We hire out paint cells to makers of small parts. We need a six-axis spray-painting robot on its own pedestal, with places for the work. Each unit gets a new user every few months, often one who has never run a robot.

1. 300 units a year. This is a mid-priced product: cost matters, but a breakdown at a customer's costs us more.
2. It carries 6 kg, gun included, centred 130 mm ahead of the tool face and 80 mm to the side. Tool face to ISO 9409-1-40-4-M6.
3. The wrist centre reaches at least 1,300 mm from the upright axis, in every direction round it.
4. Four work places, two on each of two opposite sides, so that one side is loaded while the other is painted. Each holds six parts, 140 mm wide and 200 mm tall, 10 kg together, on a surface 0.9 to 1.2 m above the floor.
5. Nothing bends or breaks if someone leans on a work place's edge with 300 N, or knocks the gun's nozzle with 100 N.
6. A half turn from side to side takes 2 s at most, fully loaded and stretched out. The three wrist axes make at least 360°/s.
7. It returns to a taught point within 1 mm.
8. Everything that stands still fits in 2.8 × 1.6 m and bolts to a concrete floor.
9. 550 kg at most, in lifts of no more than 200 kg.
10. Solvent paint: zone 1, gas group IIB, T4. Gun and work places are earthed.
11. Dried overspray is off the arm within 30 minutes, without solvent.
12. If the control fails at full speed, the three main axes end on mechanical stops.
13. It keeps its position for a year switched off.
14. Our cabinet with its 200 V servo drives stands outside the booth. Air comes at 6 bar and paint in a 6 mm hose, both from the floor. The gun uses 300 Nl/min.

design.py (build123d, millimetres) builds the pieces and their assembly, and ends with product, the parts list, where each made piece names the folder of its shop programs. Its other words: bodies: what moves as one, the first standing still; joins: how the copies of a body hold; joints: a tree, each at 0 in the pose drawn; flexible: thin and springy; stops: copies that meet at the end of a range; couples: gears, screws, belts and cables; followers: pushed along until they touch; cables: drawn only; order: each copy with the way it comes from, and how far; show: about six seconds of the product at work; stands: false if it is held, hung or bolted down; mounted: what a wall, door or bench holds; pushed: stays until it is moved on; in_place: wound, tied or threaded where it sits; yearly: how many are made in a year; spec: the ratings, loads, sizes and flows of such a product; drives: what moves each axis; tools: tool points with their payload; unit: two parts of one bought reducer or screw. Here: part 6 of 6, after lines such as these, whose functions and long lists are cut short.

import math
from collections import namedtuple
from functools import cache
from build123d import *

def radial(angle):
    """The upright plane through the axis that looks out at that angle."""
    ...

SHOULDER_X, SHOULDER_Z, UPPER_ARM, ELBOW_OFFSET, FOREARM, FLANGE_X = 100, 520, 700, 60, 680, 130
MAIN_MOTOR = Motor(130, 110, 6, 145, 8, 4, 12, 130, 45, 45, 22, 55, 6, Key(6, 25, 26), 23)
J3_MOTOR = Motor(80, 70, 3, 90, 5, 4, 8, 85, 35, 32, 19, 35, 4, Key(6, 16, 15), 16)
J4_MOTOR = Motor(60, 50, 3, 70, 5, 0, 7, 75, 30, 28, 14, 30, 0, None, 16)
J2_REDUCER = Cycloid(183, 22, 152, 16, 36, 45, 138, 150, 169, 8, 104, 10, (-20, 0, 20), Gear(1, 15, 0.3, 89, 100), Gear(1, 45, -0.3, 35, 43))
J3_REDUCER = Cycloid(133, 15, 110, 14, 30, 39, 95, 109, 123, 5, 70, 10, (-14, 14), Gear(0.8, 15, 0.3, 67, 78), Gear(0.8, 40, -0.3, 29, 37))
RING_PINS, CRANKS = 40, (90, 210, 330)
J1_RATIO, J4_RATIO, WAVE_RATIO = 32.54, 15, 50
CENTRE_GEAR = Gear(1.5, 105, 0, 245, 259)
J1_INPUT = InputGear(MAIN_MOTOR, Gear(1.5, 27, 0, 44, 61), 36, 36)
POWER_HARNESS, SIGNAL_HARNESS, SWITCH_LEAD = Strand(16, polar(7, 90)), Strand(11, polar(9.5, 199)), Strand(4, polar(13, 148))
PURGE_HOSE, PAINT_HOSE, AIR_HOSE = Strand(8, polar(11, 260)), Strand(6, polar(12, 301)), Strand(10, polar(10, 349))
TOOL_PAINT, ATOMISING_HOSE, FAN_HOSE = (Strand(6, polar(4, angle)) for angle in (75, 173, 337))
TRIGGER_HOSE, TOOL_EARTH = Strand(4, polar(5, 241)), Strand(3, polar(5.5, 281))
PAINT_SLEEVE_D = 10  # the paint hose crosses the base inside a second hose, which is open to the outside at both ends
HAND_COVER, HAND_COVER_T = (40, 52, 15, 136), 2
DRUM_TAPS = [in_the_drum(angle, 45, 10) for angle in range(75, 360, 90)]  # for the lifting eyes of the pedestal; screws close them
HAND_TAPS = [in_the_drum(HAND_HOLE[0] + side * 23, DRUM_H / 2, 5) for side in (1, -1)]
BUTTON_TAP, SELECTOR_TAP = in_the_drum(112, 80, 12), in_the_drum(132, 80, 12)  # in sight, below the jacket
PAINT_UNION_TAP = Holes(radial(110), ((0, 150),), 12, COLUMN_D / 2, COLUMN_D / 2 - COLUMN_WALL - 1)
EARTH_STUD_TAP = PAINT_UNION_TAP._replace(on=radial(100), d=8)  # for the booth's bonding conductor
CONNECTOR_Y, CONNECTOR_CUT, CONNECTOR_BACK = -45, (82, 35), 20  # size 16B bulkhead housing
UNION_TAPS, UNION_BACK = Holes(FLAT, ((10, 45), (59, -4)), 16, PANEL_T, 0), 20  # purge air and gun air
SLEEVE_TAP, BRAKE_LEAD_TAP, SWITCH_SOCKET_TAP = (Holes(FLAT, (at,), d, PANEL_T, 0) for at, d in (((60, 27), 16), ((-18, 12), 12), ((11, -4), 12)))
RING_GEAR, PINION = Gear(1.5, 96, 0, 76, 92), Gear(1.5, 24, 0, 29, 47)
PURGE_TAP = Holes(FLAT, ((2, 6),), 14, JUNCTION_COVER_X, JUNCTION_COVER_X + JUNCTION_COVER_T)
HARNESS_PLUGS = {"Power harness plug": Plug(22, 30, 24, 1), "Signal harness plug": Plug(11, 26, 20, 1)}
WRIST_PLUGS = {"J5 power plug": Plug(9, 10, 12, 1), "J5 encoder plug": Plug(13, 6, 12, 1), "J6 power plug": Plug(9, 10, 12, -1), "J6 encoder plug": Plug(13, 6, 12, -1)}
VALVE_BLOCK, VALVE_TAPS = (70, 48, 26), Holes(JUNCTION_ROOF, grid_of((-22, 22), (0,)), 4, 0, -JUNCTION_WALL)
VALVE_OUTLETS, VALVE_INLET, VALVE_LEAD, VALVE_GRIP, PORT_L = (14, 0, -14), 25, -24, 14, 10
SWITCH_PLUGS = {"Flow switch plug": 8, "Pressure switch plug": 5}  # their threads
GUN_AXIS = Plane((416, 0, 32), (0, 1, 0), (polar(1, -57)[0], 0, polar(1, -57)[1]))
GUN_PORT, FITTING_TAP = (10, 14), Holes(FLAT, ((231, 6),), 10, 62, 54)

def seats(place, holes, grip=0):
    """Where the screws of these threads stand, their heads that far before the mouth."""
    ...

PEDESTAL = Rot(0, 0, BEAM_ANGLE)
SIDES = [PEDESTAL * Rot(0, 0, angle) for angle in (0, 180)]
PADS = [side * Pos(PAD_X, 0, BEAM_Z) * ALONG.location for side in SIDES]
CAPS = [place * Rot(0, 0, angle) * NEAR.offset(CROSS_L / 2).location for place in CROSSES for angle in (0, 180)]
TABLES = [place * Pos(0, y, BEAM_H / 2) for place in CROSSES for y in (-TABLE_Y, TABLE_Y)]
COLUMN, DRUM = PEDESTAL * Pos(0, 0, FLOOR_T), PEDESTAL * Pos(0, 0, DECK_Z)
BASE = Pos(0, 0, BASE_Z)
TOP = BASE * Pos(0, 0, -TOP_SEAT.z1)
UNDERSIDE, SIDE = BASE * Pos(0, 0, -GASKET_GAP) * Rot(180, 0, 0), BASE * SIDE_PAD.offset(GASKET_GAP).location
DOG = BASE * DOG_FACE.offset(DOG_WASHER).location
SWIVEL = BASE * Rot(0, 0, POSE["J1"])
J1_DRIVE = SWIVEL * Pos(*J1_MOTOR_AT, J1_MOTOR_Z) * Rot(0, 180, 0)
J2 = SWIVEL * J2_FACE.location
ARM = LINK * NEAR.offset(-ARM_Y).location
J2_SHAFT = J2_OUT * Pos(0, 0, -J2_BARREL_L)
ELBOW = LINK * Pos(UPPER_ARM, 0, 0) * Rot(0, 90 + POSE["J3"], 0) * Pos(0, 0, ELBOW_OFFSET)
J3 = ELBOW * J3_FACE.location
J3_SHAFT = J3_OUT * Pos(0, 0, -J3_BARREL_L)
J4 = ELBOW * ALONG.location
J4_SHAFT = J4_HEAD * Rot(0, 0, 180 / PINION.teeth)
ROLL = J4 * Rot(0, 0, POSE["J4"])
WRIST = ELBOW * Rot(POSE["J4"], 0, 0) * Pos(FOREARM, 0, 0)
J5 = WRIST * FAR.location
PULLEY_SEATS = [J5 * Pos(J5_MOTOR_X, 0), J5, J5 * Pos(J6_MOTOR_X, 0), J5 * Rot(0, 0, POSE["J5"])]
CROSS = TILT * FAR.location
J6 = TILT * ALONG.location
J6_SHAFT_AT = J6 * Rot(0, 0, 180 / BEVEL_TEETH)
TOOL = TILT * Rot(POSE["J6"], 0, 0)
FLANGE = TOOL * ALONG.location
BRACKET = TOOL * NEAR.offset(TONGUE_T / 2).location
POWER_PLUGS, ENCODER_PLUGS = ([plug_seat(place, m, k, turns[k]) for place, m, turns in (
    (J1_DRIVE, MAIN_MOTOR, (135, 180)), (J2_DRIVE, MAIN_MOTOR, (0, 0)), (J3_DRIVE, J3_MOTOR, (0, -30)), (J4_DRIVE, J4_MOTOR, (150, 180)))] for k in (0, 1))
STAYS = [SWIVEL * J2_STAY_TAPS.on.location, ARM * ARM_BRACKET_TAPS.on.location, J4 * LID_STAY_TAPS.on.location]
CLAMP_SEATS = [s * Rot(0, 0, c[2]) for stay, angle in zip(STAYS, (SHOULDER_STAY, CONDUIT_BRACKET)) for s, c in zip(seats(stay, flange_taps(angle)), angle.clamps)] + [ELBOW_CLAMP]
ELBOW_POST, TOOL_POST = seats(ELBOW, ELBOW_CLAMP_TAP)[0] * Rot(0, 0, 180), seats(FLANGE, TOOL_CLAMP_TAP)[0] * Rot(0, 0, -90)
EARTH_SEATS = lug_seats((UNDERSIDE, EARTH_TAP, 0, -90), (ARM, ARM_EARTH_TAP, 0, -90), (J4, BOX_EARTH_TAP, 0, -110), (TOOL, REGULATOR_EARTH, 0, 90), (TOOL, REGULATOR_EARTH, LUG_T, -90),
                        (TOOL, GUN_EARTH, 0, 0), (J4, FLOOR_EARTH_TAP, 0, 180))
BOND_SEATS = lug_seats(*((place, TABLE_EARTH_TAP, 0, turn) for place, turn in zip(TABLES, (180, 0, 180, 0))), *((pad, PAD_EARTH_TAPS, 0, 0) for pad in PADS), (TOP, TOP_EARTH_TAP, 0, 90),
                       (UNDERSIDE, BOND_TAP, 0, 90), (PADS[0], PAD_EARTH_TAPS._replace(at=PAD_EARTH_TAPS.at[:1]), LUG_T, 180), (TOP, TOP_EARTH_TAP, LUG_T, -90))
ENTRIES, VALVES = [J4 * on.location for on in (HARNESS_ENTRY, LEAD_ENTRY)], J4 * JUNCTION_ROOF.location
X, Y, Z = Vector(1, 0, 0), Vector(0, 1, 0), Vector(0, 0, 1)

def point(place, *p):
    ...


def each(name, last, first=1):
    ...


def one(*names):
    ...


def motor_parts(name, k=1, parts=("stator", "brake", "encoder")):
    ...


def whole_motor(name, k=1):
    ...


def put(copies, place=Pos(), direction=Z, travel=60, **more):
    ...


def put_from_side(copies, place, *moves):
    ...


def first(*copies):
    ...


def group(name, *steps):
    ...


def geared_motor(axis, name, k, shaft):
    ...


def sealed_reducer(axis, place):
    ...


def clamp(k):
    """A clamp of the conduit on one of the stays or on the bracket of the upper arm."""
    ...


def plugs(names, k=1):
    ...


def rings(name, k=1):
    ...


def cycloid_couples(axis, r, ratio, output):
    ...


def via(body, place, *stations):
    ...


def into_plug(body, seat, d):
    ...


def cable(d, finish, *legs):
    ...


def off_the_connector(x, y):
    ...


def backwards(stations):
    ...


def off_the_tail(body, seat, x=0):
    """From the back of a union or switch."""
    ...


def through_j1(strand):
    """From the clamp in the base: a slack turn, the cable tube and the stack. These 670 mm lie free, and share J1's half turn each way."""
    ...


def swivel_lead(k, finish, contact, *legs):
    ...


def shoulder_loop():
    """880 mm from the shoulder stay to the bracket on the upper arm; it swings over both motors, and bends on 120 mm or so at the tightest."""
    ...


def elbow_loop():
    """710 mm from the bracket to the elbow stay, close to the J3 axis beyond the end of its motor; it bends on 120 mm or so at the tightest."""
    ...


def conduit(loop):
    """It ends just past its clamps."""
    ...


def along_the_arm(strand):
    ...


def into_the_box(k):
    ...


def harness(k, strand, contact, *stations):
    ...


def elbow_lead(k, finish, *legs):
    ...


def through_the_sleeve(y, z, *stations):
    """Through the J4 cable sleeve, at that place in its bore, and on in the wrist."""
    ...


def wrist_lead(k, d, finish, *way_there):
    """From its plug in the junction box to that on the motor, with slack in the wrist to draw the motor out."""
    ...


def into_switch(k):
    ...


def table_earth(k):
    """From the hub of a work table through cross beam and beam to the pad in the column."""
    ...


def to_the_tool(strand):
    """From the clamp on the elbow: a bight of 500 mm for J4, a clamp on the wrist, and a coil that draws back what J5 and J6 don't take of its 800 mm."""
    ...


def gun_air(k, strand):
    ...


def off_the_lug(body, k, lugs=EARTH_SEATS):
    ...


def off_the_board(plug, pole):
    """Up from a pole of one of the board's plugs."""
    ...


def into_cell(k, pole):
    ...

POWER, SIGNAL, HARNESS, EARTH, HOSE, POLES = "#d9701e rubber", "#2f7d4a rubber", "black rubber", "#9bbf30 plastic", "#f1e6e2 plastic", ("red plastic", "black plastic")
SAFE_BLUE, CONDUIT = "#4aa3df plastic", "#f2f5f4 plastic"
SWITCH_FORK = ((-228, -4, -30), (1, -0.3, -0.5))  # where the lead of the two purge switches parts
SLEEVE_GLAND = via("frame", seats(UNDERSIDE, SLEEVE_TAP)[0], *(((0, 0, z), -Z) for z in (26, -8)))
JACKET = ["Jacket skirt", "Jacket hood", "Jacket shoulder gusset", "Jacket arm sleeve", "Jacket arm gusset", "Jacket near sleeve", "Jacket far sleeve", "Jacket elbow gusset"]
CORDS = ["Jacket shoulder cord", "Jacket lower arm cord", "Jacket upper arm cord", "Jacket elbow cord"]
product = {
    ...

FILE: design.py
    "couples": [
        {"follows": "J1 centre gear", "drive": "J1", "ratio": -J1_RATIO, "between": one("J1 centre gear", "J1 reducer carrier"), "unit": True},
        {"follows": "J1 rotor", "drive": "J1 centre gear", "ratio": -CENTRE_GEAR.teeth / J1_INPUT.gear.teeth, "between": one("J1 input gear", "J1 centre gear")},
        *cycloid_couples("J2", J2_REDUCER, -RING_PINS, "carrier"),
        *cycloid_couples("J3", J3_REDUCER, RING_PINS, "case"),
        {"follows": "J4 pinion", "drive": "J4", "ratio": -RING_GEAR.teeth / PINION.teeth, "between": one("J4 pinion", "J4 ring gear")},
        {"follows": "J4 rotor", "drive": "J4 pinion", "ratio": J4_RATIO, "between": one("J4 motor rotor", "J4 gearhead output"), "unit": True},
        {"follows": "J5 generator", "drive": "J5", "ratio": -WAVE_RATIO, "between": one("J5 wave generator", "J5 flexspline"), "unit": True},
        {"follows": "J5 rotor", "drive": "J5 generator", "between": one("J5 motor pulley", "J5 hollow pulley"), "belt": "J5 belt-1"},
        {"follows": "J6 shaft", "drive": "J6", "ratio": -WAVE_RATIO, "between": one("J6 wave generator", "J6 flexspline"), "unit": True},
        {"follows": "cross shaft", "drive": "J6 shaft", "ratio": -1, "between": each("Mitre gear", 2)},
        {"follows": "J6 rotor", "drive": "cross shaft", "between": one("J6 motor pulley", "J6 shaft pulley"), "belt": "J6 belt-1"},
    ],
    # Ratios from motor to joint: 126.5, 121, 107.7, 60, 62.5, 50. Rated: the less of the reducer's rating and what the motor gives at 70 to 85%.
    "drives": [{"joint": axis, "by": motor_parts(name, k, ("stator", "rotor")), "rated": rated, "peak": peak, "speed": speed, "brake": True, **more} for axis, name, k, rated, peak, speed, more in (
        ("J1", "Main motor", 1, 490, 900, 145, {}), ("J2", "Main motor", 2, 600, 1000, 105, {}), ("J3", "J3 motor", 1, 215, 400, 170, {}),
        ("J4", "J4 motor", 1, 40, 50, 441, {}), ("J5", "J5 motor", 1, 21, 40, 435, {}), ("J6", "J6 motor", 1, 11, 20, 522, {"with": "J5"}))],
    "tools": [{"on": "Tool flange-1", "at": point(TOOL, FLANGE_X, 0, 0), "payload_kg": 6}],  # the 2.2 kg of gun and bracket are part of it
    # Rails, all but the last from the controller's cabinet; the cabinet holds their fuses, and its stop button cuts the drives and drops the brakes:
    #   motor power, 200 V three-phase from six servo drives, rated and peak: J1, J2 11 and 18 A; J3 4.4 and 9 A; J4 2.8 and 5 A; J5 1.6 and 3 A; J6 1 and 2 A; each with earth
    #   brakes, 24 V 3.5 A, an output for each axis; the key switch on the drum chooses one, and the guarded button frees it while held, J2 and J3 in pulses of 0.1 s (sling the arm before either)
    #   gun valves, 24 V 0.13 A from three outputs
    #   flow and pressure switch, from two intrinsically safe inputs: a socket of their own, and a screened blue lead without a joint from there to their plugs
    #   encoders, 5 V 0.9 A from the drives' encoder inputs, with their data pairs
    #   encoder backup, 3.2 V 0.6 mA from the two packs by the backup board, on its own cores to the encoders; it stays live, and is intrinsically safe: 39 mA at most
    # J1, J2: a cable for motor and brake (4 x 1.5 + 2 x 0.5 mm2) and one for the encoder, from the main connector.
    # J3 to J6: the power harness (8 x 1 mm2 for J3 and J4, 16 x 0.5 for J5, J6 and the brakes, 2 x 1.5 for earth) and the shielded signal harness (15 x 2 x 0.14 mm2)
    #   to the junction box; from there a cable for motor and brake and one for the encoder.
    # All cables through J1 are robot cable for 360 degrees a metre each way; J1 asks 270 of them.
    # Earth: a core to each motor's frame, and one each to the studs of connector plate, upper arm and junction box; from the box a lead runs on to regulator and gun, and from
    #   the plate to top flange, column and table hubs. The seats of the lugs, and the faces between hubs and work tables, are left bare. All hoses and conduits are antistatic.
    # Ignition protection: the motors of J1 to J4 are flameproof. All else that the cabinet powers lies in rooms kept under overpressure (Ex pxb): air of 0.15 bar enters the base and the hood
    #   of its connector, and goes by the purge hose to the junction box, and through the cable sleeve to wrist and belt room. The cabinet switches the rails on only after
    #   the flow switch in the outlet has stayed closed for two minutes (100 litres), and cuts them when the pressure switch reads under 2 mbar.
    "cables": [
        swivel_lead(0, POWER, (10, 1), via("swivel", SWIVEL, ((-42, 62, 448), (-0.6, 0.7, -0.1))), into_plug("swivel", POWER_PLUGS[0], MAIN_MOTOR.plug)),
        swivel_lead(1, SIGNAL, (1, 8), via("swivel", SWIVEL, ((-22, 44, 482), (-0.6, 0.5, 0.6))), into_plug("swivel", ENCODER_PLUGS[0], 12)),
        swivel_lead(2, POWER, (13, 12), via("swivel", SWIVEL, ((34, 21, 430), (0.8, 0.5, 0.3))), into_plug("swivel", POWER_PLUGS[1], MAIN_MOTOR.plug)),
        swivel_lead(3, SIGNAL, (5, 13), via("swivel", SWIVEL, ((36, 72, 440), (0.4, 0.9, 0.2))), into_plug("swivel", ENCODER_PLUGS[1], 12)),
        conduit(shoulder_loop()),
        conduit(elbow_loop()),
        harness(0, POWER_HARNESS, (24, 3), ((13, 119, 31), (-0.15, -0.7, 0.65))),
        harness(1, SIGNAL_HARNESS, (21, -11), ((-2, 130, 30), (-0.25, -0.65, 0.7))),
        elbow_lead(0, POWER, via("elbow", ELBOW, ((-80, -20, 7), (0.1, 0, -1))), into_plug("elbow", POWER_PLUGS[2], J3_MOTOR.plug)),
        elbow_lead(1, SIGNAL, via("elbow", ELBOW, ((-73, 10, 14), (-0.1, 0.45, -0.9))), into_plug("elbow", ENCODER_PLUGS[2], 12)),
        elbow_lead(2, POWER, via("elbow", ELBOW, ((-82, 34, 50), (-0.2, 1, 0))), into_plug("elbow", POWER_PLUGS[3], J4_MOTOR.plug)),
        elbow_lead(3, SIGNAL, into_plug("elbow", ENCODER_PLUGS[3], 12)),
        elbow_lead(4, HARNESS, via("elbow", ELBOW, ((-80, -19, 69), (-0.15, -0.2, 0.95)), ((-51, -26, 95), X)), via("elbow", VALVES, ((VALVE_LEAD, VALVE_BLOCK[1] / 2, VALVE_BLOCK[2] / 2), -Y))),
        wrist_lead(0, 5, POWER, 3, 4, ((-205, -8, 46), (1, -0.3, 0.2))),
        wrist_lead(1, 4, SIGNAL, -3, 6, ((-205, -20, 40), (1, -0.3, 0.2))),
        wrist_lead(2, 5, POWER, 2, -2, ((-213, -28, 46), (0.1, -1, 0.05))),
        wrist_lead(3, 4, SIGNAL, -6, -1, ((-241, -18, 27), (0.45, -0.55, 0.7))),
        cable(SWITCH_LEAD.d, SAFE_BLUE, off_the_tail("frame", seats(UNDERSIDE, SWITCH_SOCKET_TAP)[0]), along_the_arm(SWITCH_LEAD), via("elbow", ELBOW, ((26, 130, 36), (0, -0.6, 0.8))), into_the_box(2),
              via("elbow", ELBOW, ((18, 22, 24), (-0.4, -0.5, -0.8))), through_the_sleeve(5, -7, SWITCH_FORK), via("forearm", WRIST, ((-160, -22, -52), (1, 0, -0.1))), into_switch(0)),
        cable(3, SAFE_BLUE, via("forearm", WRIST, SWITCH_FORK, ((-186, -14, -48), (1, 0, -0.3))), into_switch(1)),
        cable(6, HARNESS, off_the_tail("frame", seats(DRUM, SELECTOR_TAP)[0], 1.6), via("frame", seats(UNDERSIDE, BRAKE_LEAD_TAP)[0], ((0, 0, 18), -Z), ((0, 0, -CONNECTOR_BACK), -Z)),
              via("frame", BASE, ((-24, 11.5, 39), (-0.25, 1, 0))), backwards(off_the_connector(-30, -10))),
        cable(3, HARNESS, off_the_tail("frame", seats(DRUM, BUTTON_TAP)[0]), backwards(off_the_tail("frame", seats(DRUM, SELECTOR_TAP)[0], -3.2))),
        *[cable(1.2, colour, off_the_board(k, pole), into_cell(k, pole)) for k in (0, 1) for pole, colour in enumerate(POLES)],
        *[cable(1.2, colour, off_the_board(2, pole), backwards(off_the_connector(36 - 2 * pole, 13))) for pole, colour in enumerate(POLES)],
        cable(3, EARTH, off_the_lug("frame", 0), via("frame", BASE, ((55, 74, 49), (-0.25, -0.9, 0.35))), backwards(off_the_connector(35, 2))),
        cable(3, EARTH, off_the_lug("frame", 9, BOND_SEATS), via("frame", BASE, ((-62, 122, -32), (0, 1, -0.1))), backwards(off_the_lug("frame", 8, BOND_SEATS))),
        cable(3, EARTH, off_the_lug("frame", 11, BOND_SEATS), via("frame", BASE, ((60, 150, -190), (0.2, 0, -1))), backwards(off_the_lug("frame", 10, BOND_SEATS))),
        *map(table_earth, range(len(TABLES))),
        # The two earth cores of the power harness are led out between the conduits, and before its plug.
        cable(3, EARTH, off_the_lug("upper arm", 1), via("upper arm", ARM, ((357, 58, -16), -Z), ((357, 66, -58), (0, 0.4, -1)))),
        cable(3, EARTH, off_the_lug("elbow", 6), via("elbow", ELBOW, ((12, 35, 46), (-1, 0, 0.2)))),
        cable(TOOL_EARTH.d, EARTH, off_the_lug("elbow", 2), via("elbow", ELBOW, ((56, -30, 94), (0.6, 0.8, 0.2)), ((100, 62, 74), (0.5, 0.7, -0.5))), to_the_tool(TOOL_EARTH), backwards(off_the_lug("flange", 3))),
        cable(TOOL_EARTH.d, EARTH, off_the_lug("flange", 4), via("flange", TOOL, ((360, 24, 20), X)), backwards(off_the_lug("flange", 5))),
        cable(PURGE_HOSE.d, HOSE, along_the_arm(PURGE_HOSE), via("elbow", ELBOW, ((-8, 143, 46), (-0.55, -0.45, 0.7)), ((-66, 74, 71), (-0.65, -0.75, -0.2)), ((-99, 21, 27), (0.2, -0.7, -0.7))),
              via("elbow", seats(J4, PURGE_TAP)[0], ((0, 0, 12), -Z))),
        # Air of 6 bar stands at the valves on the elbow, which switch trigger, atomising and fan air apart; at 300 Nl/min the supply hose loses 0.1 bar, each hose to the gun 0.6.
        cable(AIR_HOSE.d, HOSE, off_the_tail("frame", seats(UNDERSIDE, UNION_TAPS)[1]), along_the_arm(AIR_HOSE), via("elbow", ELBOW, ((4, 146, 56), (-0.6, -0.25, 0.75)), ((-65, 73, 88), (-0.1, -1, -0.05))),
              via("elbow", VALVES, ((VALVE_INLET, VALVE_BLOCK[1] / 2 + PORT_L, VALVE_BLOCK[2] / 2), -Y))),
        *[gun_air(k, strand) for k, strand in enumerate((ATOMISING_HOSE, FAN_HOSE, TRIGGER_HOSE))],
        # Paint runs in one length from the foot of the column to the regulator, outside all electrical rooms, and on to the gun.
        cable(PAINT_SLEEVE_D, HOSE, SLEEVE_GLAND, through_j1(PAINT_HOSE)),
        cable(PAINT_HOSE.d, HOSE, off_the_tail("frame", seats(COLUMN, PAINT_UNION_TAP)[0]), via("frame", UNDERSIDE, ((*SLEEVE_TAP.at[0], 700), -Z)), SLEEVE_GLAND, along_the_arm(PAINT_HOSE),
              via("elbow", ELBOW, ((72, 148, 10), (0.95, -0.25, 0.15))), to_the_tool(TOOL_PAINT), via("flange", TOOL, ((190, 28, 52), (-0.6, -0.5, 0.8)), ((209, 6, 79), X))),
        cable(PAINT_HOSE.d, HOSE, via("flange", TOOL, ((258, 6, 14), X), ((312, 6, 34), (0.5, 0, 0.85)), ((344, 8, 96), (0.85, 0, 0.5)), ((392, 10, 84), (0.75, 0, -0.65))),
              via("flange", TOOL * GUN_AXIS.location, ((*GUN_PORT, -18), Z))),
    ],
    # Screws of reducers, gears and stops are class 12.9. They, the set screws and all others on the moving links go in with threadlocker.
    # Pressure rings, their screws' heads, and all threads and spigots in the walls of the purged rooms get liquid sealant.
    "order": [
        first("Floor plate"), put("Column"), *[put(f"Beam pad-{k}", travel=200) for k in (1, 2)], put("Column ring"),
        *[put(copies, PADS[k], -Z, 40) for k, copies in ((0, each("Bonding lug", 6, 5)), (0, "Bonding lug-11"), (0, each("Bonding screw", 6, 5)), (1, each("Bonding lug", 8, 7)), (1, each("Bonding screw", 8, 7)))],
        group("riser", first("Deck"), put("Drum"), put("Top flange"), *[put(copy, TOP, -Z) for copy in ("Bonding lug-9", "Bonding lug-12", "Bonding screw-9")]),
        put("@riser"), put(each("Deck screw", 12)), put(each("Base dowel", 2)),
        *[put(copy, PEDESTAL * tap.on.location, Z, 40) for copy, tap in zip([*each("Drum screw", 4), "Brake release button", "Brake selector", "Bulkhead union", "Earth stud"],
                                                                            [*DRUM_TAPS, BUTTON_TAP, SELECTOR_TAP, PAINT_UNION_TAP, EARTH_STUD_TAP])],
        put("Deck block"), put(each("Deck block screw", 2)),
        *[step for k, side in enumerate(SIDES, 1) for step in (
            put(f"Beam grommet-{2 * k - 1}", side, X),
            group(f"beam {k}", first(f"Beam-{k}"), put(f"Beam plate-{2 * k - 1}", side, -X), put(f"Beam plate-{2 * k}", side, X)), put(f"@beam {k}", side, X, 100),
            put_from_side(each("Beam screw", 6 * k, 6 * k - 5), side, 120 * X, 400 * Z),
            group(f"cross beam {k}", first(f"Cross beam-{k}"), put(f"Beam cap-{2 * k - 1}", side, -Y), put(f"Beam cap-{2 * k}", side, Y), put(f"Cross pad-{k}", side, -X), put(f"Beam grommet-{2 * k}", side, -X)),
            put(f"@cross beam {k}", side, X), put(each("Cross beam screw", 6 * k, 6 * k - 5), side, -X))],
        put(each("Masking screw", 20)), *[put(each("Beam cap screw", 4 * k, 4 * k - 3), place) for k, place in enumerate(CAPS, 1)],
        *[step for k in range(1, 5) for step in (group(f"table hub {k}", first(f"Table hub-{k}"), put(f"Bonding lug-{k}", direction=-Z), put(f"Bonding screw-{k}", direction=-Z)), put(f"@table hub {k}"))],
        put(each("Table hub screw", 16), travel=120),
        *[step for k in range(1, 5) for step in (group(f"table {k}", first(f"Work table-{k}"), put(each("Table post", 6 * k, 6 * k - 5))), put(f"@table {k}"))], put(each("Table screw", 12), travel=280),
        group("turret", first("Swivel"), put("J1 oil seal", SWIVEL, -Z, 100), group("centre gear", first("J1 centre gear"), put(rings("J1 bearing"))), put("@centre gear", SWIVEL, -Z, 100),
              group("J1 reducer", first("J1 reducer case", "J1 reducer carrier"), put("J1 case O-ring", travel=100), put("J1 main oil seal", SWIVEL, -Z)), put("@J1 reducer", SWIVEL, -Z, 100),
              put(each("J1 case screw", 8), SWIVEL, -Z), put("J1 stop block", SWIVEL, -Z), put("Stop screw-1", SWIVEL, -Z),
              group("cable tube", first("Cable tube"), put("Tube liner", travel=150), {"put": one("Cable tube O-ring"), "in_place": "opened"}), put("@cable tube", BASE, -Z, 160), put(each("Cable tube screw", 4), BASE, -Z),
              group("base", first("Base"), *[put_from_side([f"Dog buffer-{k}"], BASE, side * Y, 80 * Z) for k, side in ((1, 22), (2, -22))], *[put(copy, DOG, Z, 90) for copy in ("Dog washer", "Stop dog", "Dog pivot")],
                    put("Grease plug-8", BASE, -X)),
              put("Grease way O-ring", BASE, -Z), put("@base", BASE, -Z), put(each("J1 carrier screw", 9), BASE, -Z, 220),
              group("stack", first("Stack foot"), put("Stack tube")), put("Stack gasket"), put("@stack"), put(each("Stack screw", 2), travel=130), put("Cable transit"),
              group("connector plate", first("Connector plate"), put("Main connector", UNDERSIDE), put(each("Connector screw", 4), UNDERSIDE),
                    put(one("Purge reducer", "Air union", "Lead gland", "Sleeve gland", "Switch socket", "Bonding lug-10"), UNDERSIDE), put("Bonding screw-10", UNDERSIDE),
                    *map(put, ("Earth lug-1", "Base earth screw", "Clamp pillar", "Base clamp", "Pillar screw")), put("Base gasket", travel=100)),
              put("@connector plate", UNDERSIDE, Z, 100), put(each("Panel screw", 8), UNDERSIDE)),
        put("@turret"), *[put_from_side(each(name, k + 1, k), BASE, 60 * Z, side * Y) for name in ("Base washer", "Base bolt") for k, side in ((1, 400), (3, -400))],
        put(each("Lifting eye", 3)), put(each("Grease plug", 2)),
        geared_motor("J1", "Main motor", 1, J1_DRIVE), put("@J1 drive", travel=400), put(each("Main motor screw", 4), travel=240),
        sealed_reducer("J2", J2), put("@J2 reducer", J2), put(each("J2 case screw", 16), J2), put("Stop block-1", J2), put("Stop screw-2", J2),
        put("Stop buffer-1", J2), put("Shoulder stay", STAYS[0]), put(each("Stay screw", 2), STAYS[0]), *[put(copy, CLAMP_SEATS[0]) for copy in clamp(1)],
        group("upper arm", first("Upper arm"), put(each("Stop block", 5, 2), ARM, -Z), put(each("Stop screw", 6, 3), ARM, -Z), put(each("Stop buffer", 5, 2), ARM, -Z),
              *[put(copies, ARM, -Z) for copies in ("Earth lug-2", "Arm earth screw", "Conduit bracket", each("Stay screw", 4, 3))], *[put(copy, CLAMP_SEATS[1]) for copy in clamp(2) + clamp(3)]),
        put("@upper arm", ARM), put("J2 pressure ring", ARM, Z, 160), put(each("J2 carrier screw", 9), ARM, Z, 160),
        geared_motor("J2", "Main motor", 2, J2_SHAFT), put("@J2 drive", J2, -Z, 300), put(each("Main motor screw", 8, 5), J2, -Z, 240),
        group("forearm unit", first("Elbow housing"), put("Stop block-6", J3), put("Stop screw-7", J3), put("Stop buffer-6", J3), put(each("Lid dowel", 2), J4, -Z),
              group("hub", first("Forearm hub"), put("Forearm dowel-1", ROLL, -Z), put("Forearm dowel-2", ROLL),
                    group("bearing cap", first("Bearing cap"), put("J4 oil seal", J4)), put("@bearing cap", J4, -Z, 150), put(rings("J4 bearing"), J4, -Z, 130), put("Hub spacer", J4, -Z, 110)),
              put("Cap gasket", J4), put("@hub", J4, Z, 140), put(each("Bearing cap screw", 8), J4),
              group("forearm", first("Wrist housing"), put("Sleeve bush", ROLL, -Z), put(each("Bush screw", 3), ROLL, -Z), put("Forearm dowel-3", ROLL, -Z), put("Forearm tube", ROLL, -Z),
                    put(each("Wrist screw", 8), ROLL, -Z), put(one("Flow switch", "Pressure switch"), J5), put("Purge valve", J5), put_from_side(plugs(SWITCH_PLUGS), WRIST, -8 * Y, 54 * Z, 120 * Y)),
              put("@forearm", ROLL), put(each("Forearm screw", 8), ROLL, -Z, 200),
              group("ring gear", first("J4 ring gear"), put("J4 stop pin", J4, -Z), put("Sleeve oil seal", J4, -Z)),
              put("@ring gear", J4, -Z, 190), put(each("Ring gear screw", 8), J4, -Z), put("Lid gasket", J4, -Z, 160),
              group("sleeve", first("Cable sleeve"), put("Sleeve circlip", J4, -Z), put("J4 stop ring", J4, -Z), put(each("J4 stop pad", 2), J4, -Z)),
              group("lid", first("Elbow lid"), put("J4 stop post", J4), put("@sleeve", J4)), put("@lid", J4, -Z, 520), put(each("Lid screw", 7), J4, -Z), put("Grease plug-5", J4, -Z),
              put("Grease plug-6", ELBOW, -Z),
              sealed_reducer("J3", J3), put("@J3 reducer", J3), put(each("J3 case screw", 16), J3), put("Grease plug-7", J3, -Z),
              geared_motor("J3", "J3 motor", 1, J3_SHAFT), put("@J3 drive", J3, -Z, 320), put(each("J3 motor screw", 4), J3, -Z, 260),
              put("Elbow stay", STAYS[2], Y, 100), *[put(copies, STAYS[2]) for copies in (each("Elbow stay screw", 2), *clamp(4))],
              group("J4 drive", first("J4 gearhead case", "J4 gearhead output", *whole_motor("J4 motor")), put("J4 motor O-ring", J4), put("J4 motor key", J4_SHAFT, X, 20), put("J4 pinion", J4),
                    put("Pinion set screw", J4_SHAFT, -Y, 30)),
              put("@J4 drive", J4, -Z, 200), put(each("J4 motor screw", 4), J4, -Z, 220),
              group("junction box", first("Junction box"), put("Junction O-ring", J4), put("Harness entry", ENTRIES[0]), put(each("Entry screw", 2), ENTRIES[0]), put("Gun valve block", VALVES),
                    put(each("Valve block screw", 2), VALVES), put("Earth lug-3", J4, -X), put("Earth screw-1", J4, -X)),
              put_from_side(["@junction box"], J4, -8 * Z, 150 * Y), put(each("Junction screw", 2), J4, -Z, 80), put("Socket block", J4, -Z, 80), put(each("Socket block screw", 2), J4, -Z, 80),
              put("Earth lug-7", J4, -Z, 80), put("Earth screw-4", J4, -Z, 80), *[put_from_side([plug], J4, move, -80 * Z) for names, move in ((HARNESS_PLUGS, 6.5 * X), (WRIST_PLUGS, -8 * Y)) for plug in plugs(names)],
              group("junction cover", first("Junction cover"), put(one("Lead entry", "Purge union"), J4, -Z), put(each("Entry screw", 4, 3), J4, -Z), put("Junction gasket", J4)),
              put("@junction cover", J4, -Z), put(each("Junction cover screw", 4), J4, -Z),
              group("wrist", first("Tilt housing"),
                    group("J6 shaft", first("J6 shaft"), put(rings("J6 bearing", 1), J6, -Z), put(rings("J6 bearing", 2), J6), put("Mitre gear-2", J6, -Z), put("Mitre set screw-2", J6_SHAFT_AT, X, 20),
                          put("J6 key", J6_SHAFT_AT, X, 20)),
                    put("@J6 shaft", J6, Z, 100), put("Bearing retainer", J6), put(each("Retainer screw", 3), J6),
                    put("J6 wave generator", J6), put("J6 circlip", J6), put("J6 case O-ring", J6), put(one("J6 circular spline", "J6 flexspline"), J6), put(each("J6 case screw", 6), J6),
                    group("tool flange", first("Tool flange"), put("Tool dowel", J6)), put("Flange dowel", J6),
                    put("@tool flange", J6), put(each("Flange screw", 8), J6), put("Nose ring", J6), put(each("Nose screw", 4), J6), put("J6 oil seal", J6),
                    group("J5 reducer", first("J5 flexspline", "J5 circular spline", "J5 wave generator"), put("Cross shaft oil seal", J5, -Z), put(rings("Cross bearing", 1), J5, -Z), put("Cross shaft", J5, Z, 90),
                          put(rings("Cross bearing", 2), J5), put("Mitre shim", J5, -Z), put("Mitre gear-1", J5, -Z), put("Mitre set screw-1", CROSS, X, 50),
                          put("J5 hollow pulley", J5), put("Pulley set screw-2", PULLEY_SEATS[1], X), put("Pulley shim", J5), put("J6 shaft pulley", J5), put("Pulley set screw-4", PULLEY_SEATS[3], X)),
                    put("@J5 reducer", J5), put(each("J5 output screw", 8), J5), put("J5 oil seal", J5), put("Wrist grease plug-1", J5, -Z), put("Wrist grease plug-2", J5),
                    put("Side arm", J5), put("Side arm seal", J5, -Z), put(each("J5 case screw", 12), J5)),
              put_from_side(["@wrist"], WRIST, Y, 260 * X), put(each("Side arm dowel", 2), J5), put(each("Side arm screw", 4), J5),
              *[step for k, (axis, screws) in enumerate((("J5", (4, 1)), ("J6", (6, 5)))) for step in (
                  group(f"{axis} drive", first(*whole_motor(f"{axis} motor")), put(f"{axis} motor plate", J5), put(each("Wrist motor screw", *screws), J5, -Z, 130),
                        put(f"{axis} motor pulley", J5), put(f"Pulley set screw-{2 * k + 1}", J5, X), put(plugs((f"{axis} power plug", f"{axis} encoder plug"), 2), J5, -Y)),
                  put(f"@{axis} drive", J5, Z, 150), put(each("Motor plate washer", *screws), J5), put(each("Motor plate screw", *screws), J5), {"put": [f"{axis} belt-1"], "in_place": "wound"})],
              put("Belt cover gasket", J5), put("Belt cover", J5), put(each("Belt cover screw", 8), J5), put("Hose clamp-2", J5), put("Wrist clamp screw", J5),
              *[put(copy, ELBOW_POST) for copy in ("Clamp spacer", "Hose clamp-1", "Clamp screw")]),
        put("@forearm unit", ARM, -Z), put("J3 pressure ring", ARM, Z, 160), put(each("J3 carrier screw", 6), ARM, Z, 160), put(each("Grease plug", 4, 3), ARM, Z, 140),
        put(one("Shoulder cover", "Elbow cover"), ARM), put(each("Hub cover screw", 12), ARM),
        *[put(copy, seat, Z, 9) for copy, seat in zip(each("Main power plug", 2) + each("Power plug", 2) + each("Encoder plug", 4), POWER_PLUGS + ENCODER_PLUGS)],
        group("battery panel", first("Battery panel"), put(each("Standoff", 4), SIDE), put("Backup board", SIDE, -Z), put(each("Board screw", 4), SIDE, -Z), put("Cell clip", SIDE, -Z),
              put(each("Clip screw", 2), SIDE, -Z), put(each("Backup cell", 2), SIDE, Y, 80)),
        put("Panel gasket", SIDE), put("@battery panel", SIDE), put(each("Panel screw", 14, 9), SIDE),
        put("Hand hole cover", PEDESTAL * radial(HAND_COVER[0]).location), *[put(copy, PEDESTAL * tap.on.location) for copy, tap in zip(each("Hand hole screw", 2), HAND_TAPS)],
        *[{"put": one(JACKET[k]), "in_place": "tied"} for k in (2, 1, 0, 4, 3, 7, 5, 6)],  # wrapped round the arm and closed along its seams
        *[{"put": one(cord), "in_place": "tied"} for cord in CORDS],
        put("Tool adapter", FLANGE), put(each("Adapter screw", 4), FLANGE, Z, 110), put("Tool bracket", BRACKET), put(each("Bracket washer", 2), BRACKET), put(each("Bracket screw", 2), BRACKET),
        group("gun", first("Spray gun body", "Spray gun shroud"), put("Gun holder", TOOL, -GUN_AXIS.z_dir, 120), put(each("Gun screw", 2), BRACKET)),
        put("@gun", BRACKET, -Z), put(each("Bracket washer", 4, 3), BRACKET), put(each("Bracket screw", 4, 3), BRACKET),
        put("Paint regulator", BRACKET, -Z), put(each("Regulator screw", 2), BRACKET, -Z), put("Hose fitting", TOOL),
        *[put(copy, TOOL_POST) for copy in ("Tool clamp spacer", "Hose clamp-3", "Tool clamp screw", "Earth lug-4", "Earth lug-5", "Earth screw-2")], put("Earth lug-6", EARTH_SEATS[5]), put("Earth screw-3", EARTH_SEATS[5]),
    ],
    "show": [
        {"move": {"J1": 28, "J2": -14, "J3": 34, "J4": 30, "J5": -15, "J6": -30}, "seconds": 1},
        {"move": {"J1": 82, "J2": -14, "J3": 34, "J4": -30, "J5": -15, "J6": 30}, "seconds": 1.2},
        {"move": {"J1": 50, "J2": -40, "J3": 30, "J4": 0, "J5": -95, "J6": 90}, "seconds": 0.9},
        {"move": {"J1": -98, "J2": -14, "J3": 34, "J4": 45, "J5": -15, "J6": -90}, "seconds": 1.8},
        {"move": {"J1": -152, "J2": -10, "J3": 30, "J4": -45, "J5": -10, "J6": 45}, "seconds": 1},
        {"move": {"J1": 0, "J2": 0, "J3": 0, "J4": 0, "J5": 0, "J6": 0}, "seconds": 1.7},
    ],
    "stands": False,
    "mounted": ["Floor plate-1"],
    "spec": {"grams": 489000, "mates": [["Tool flange-1", "PCD 40"]]},
}
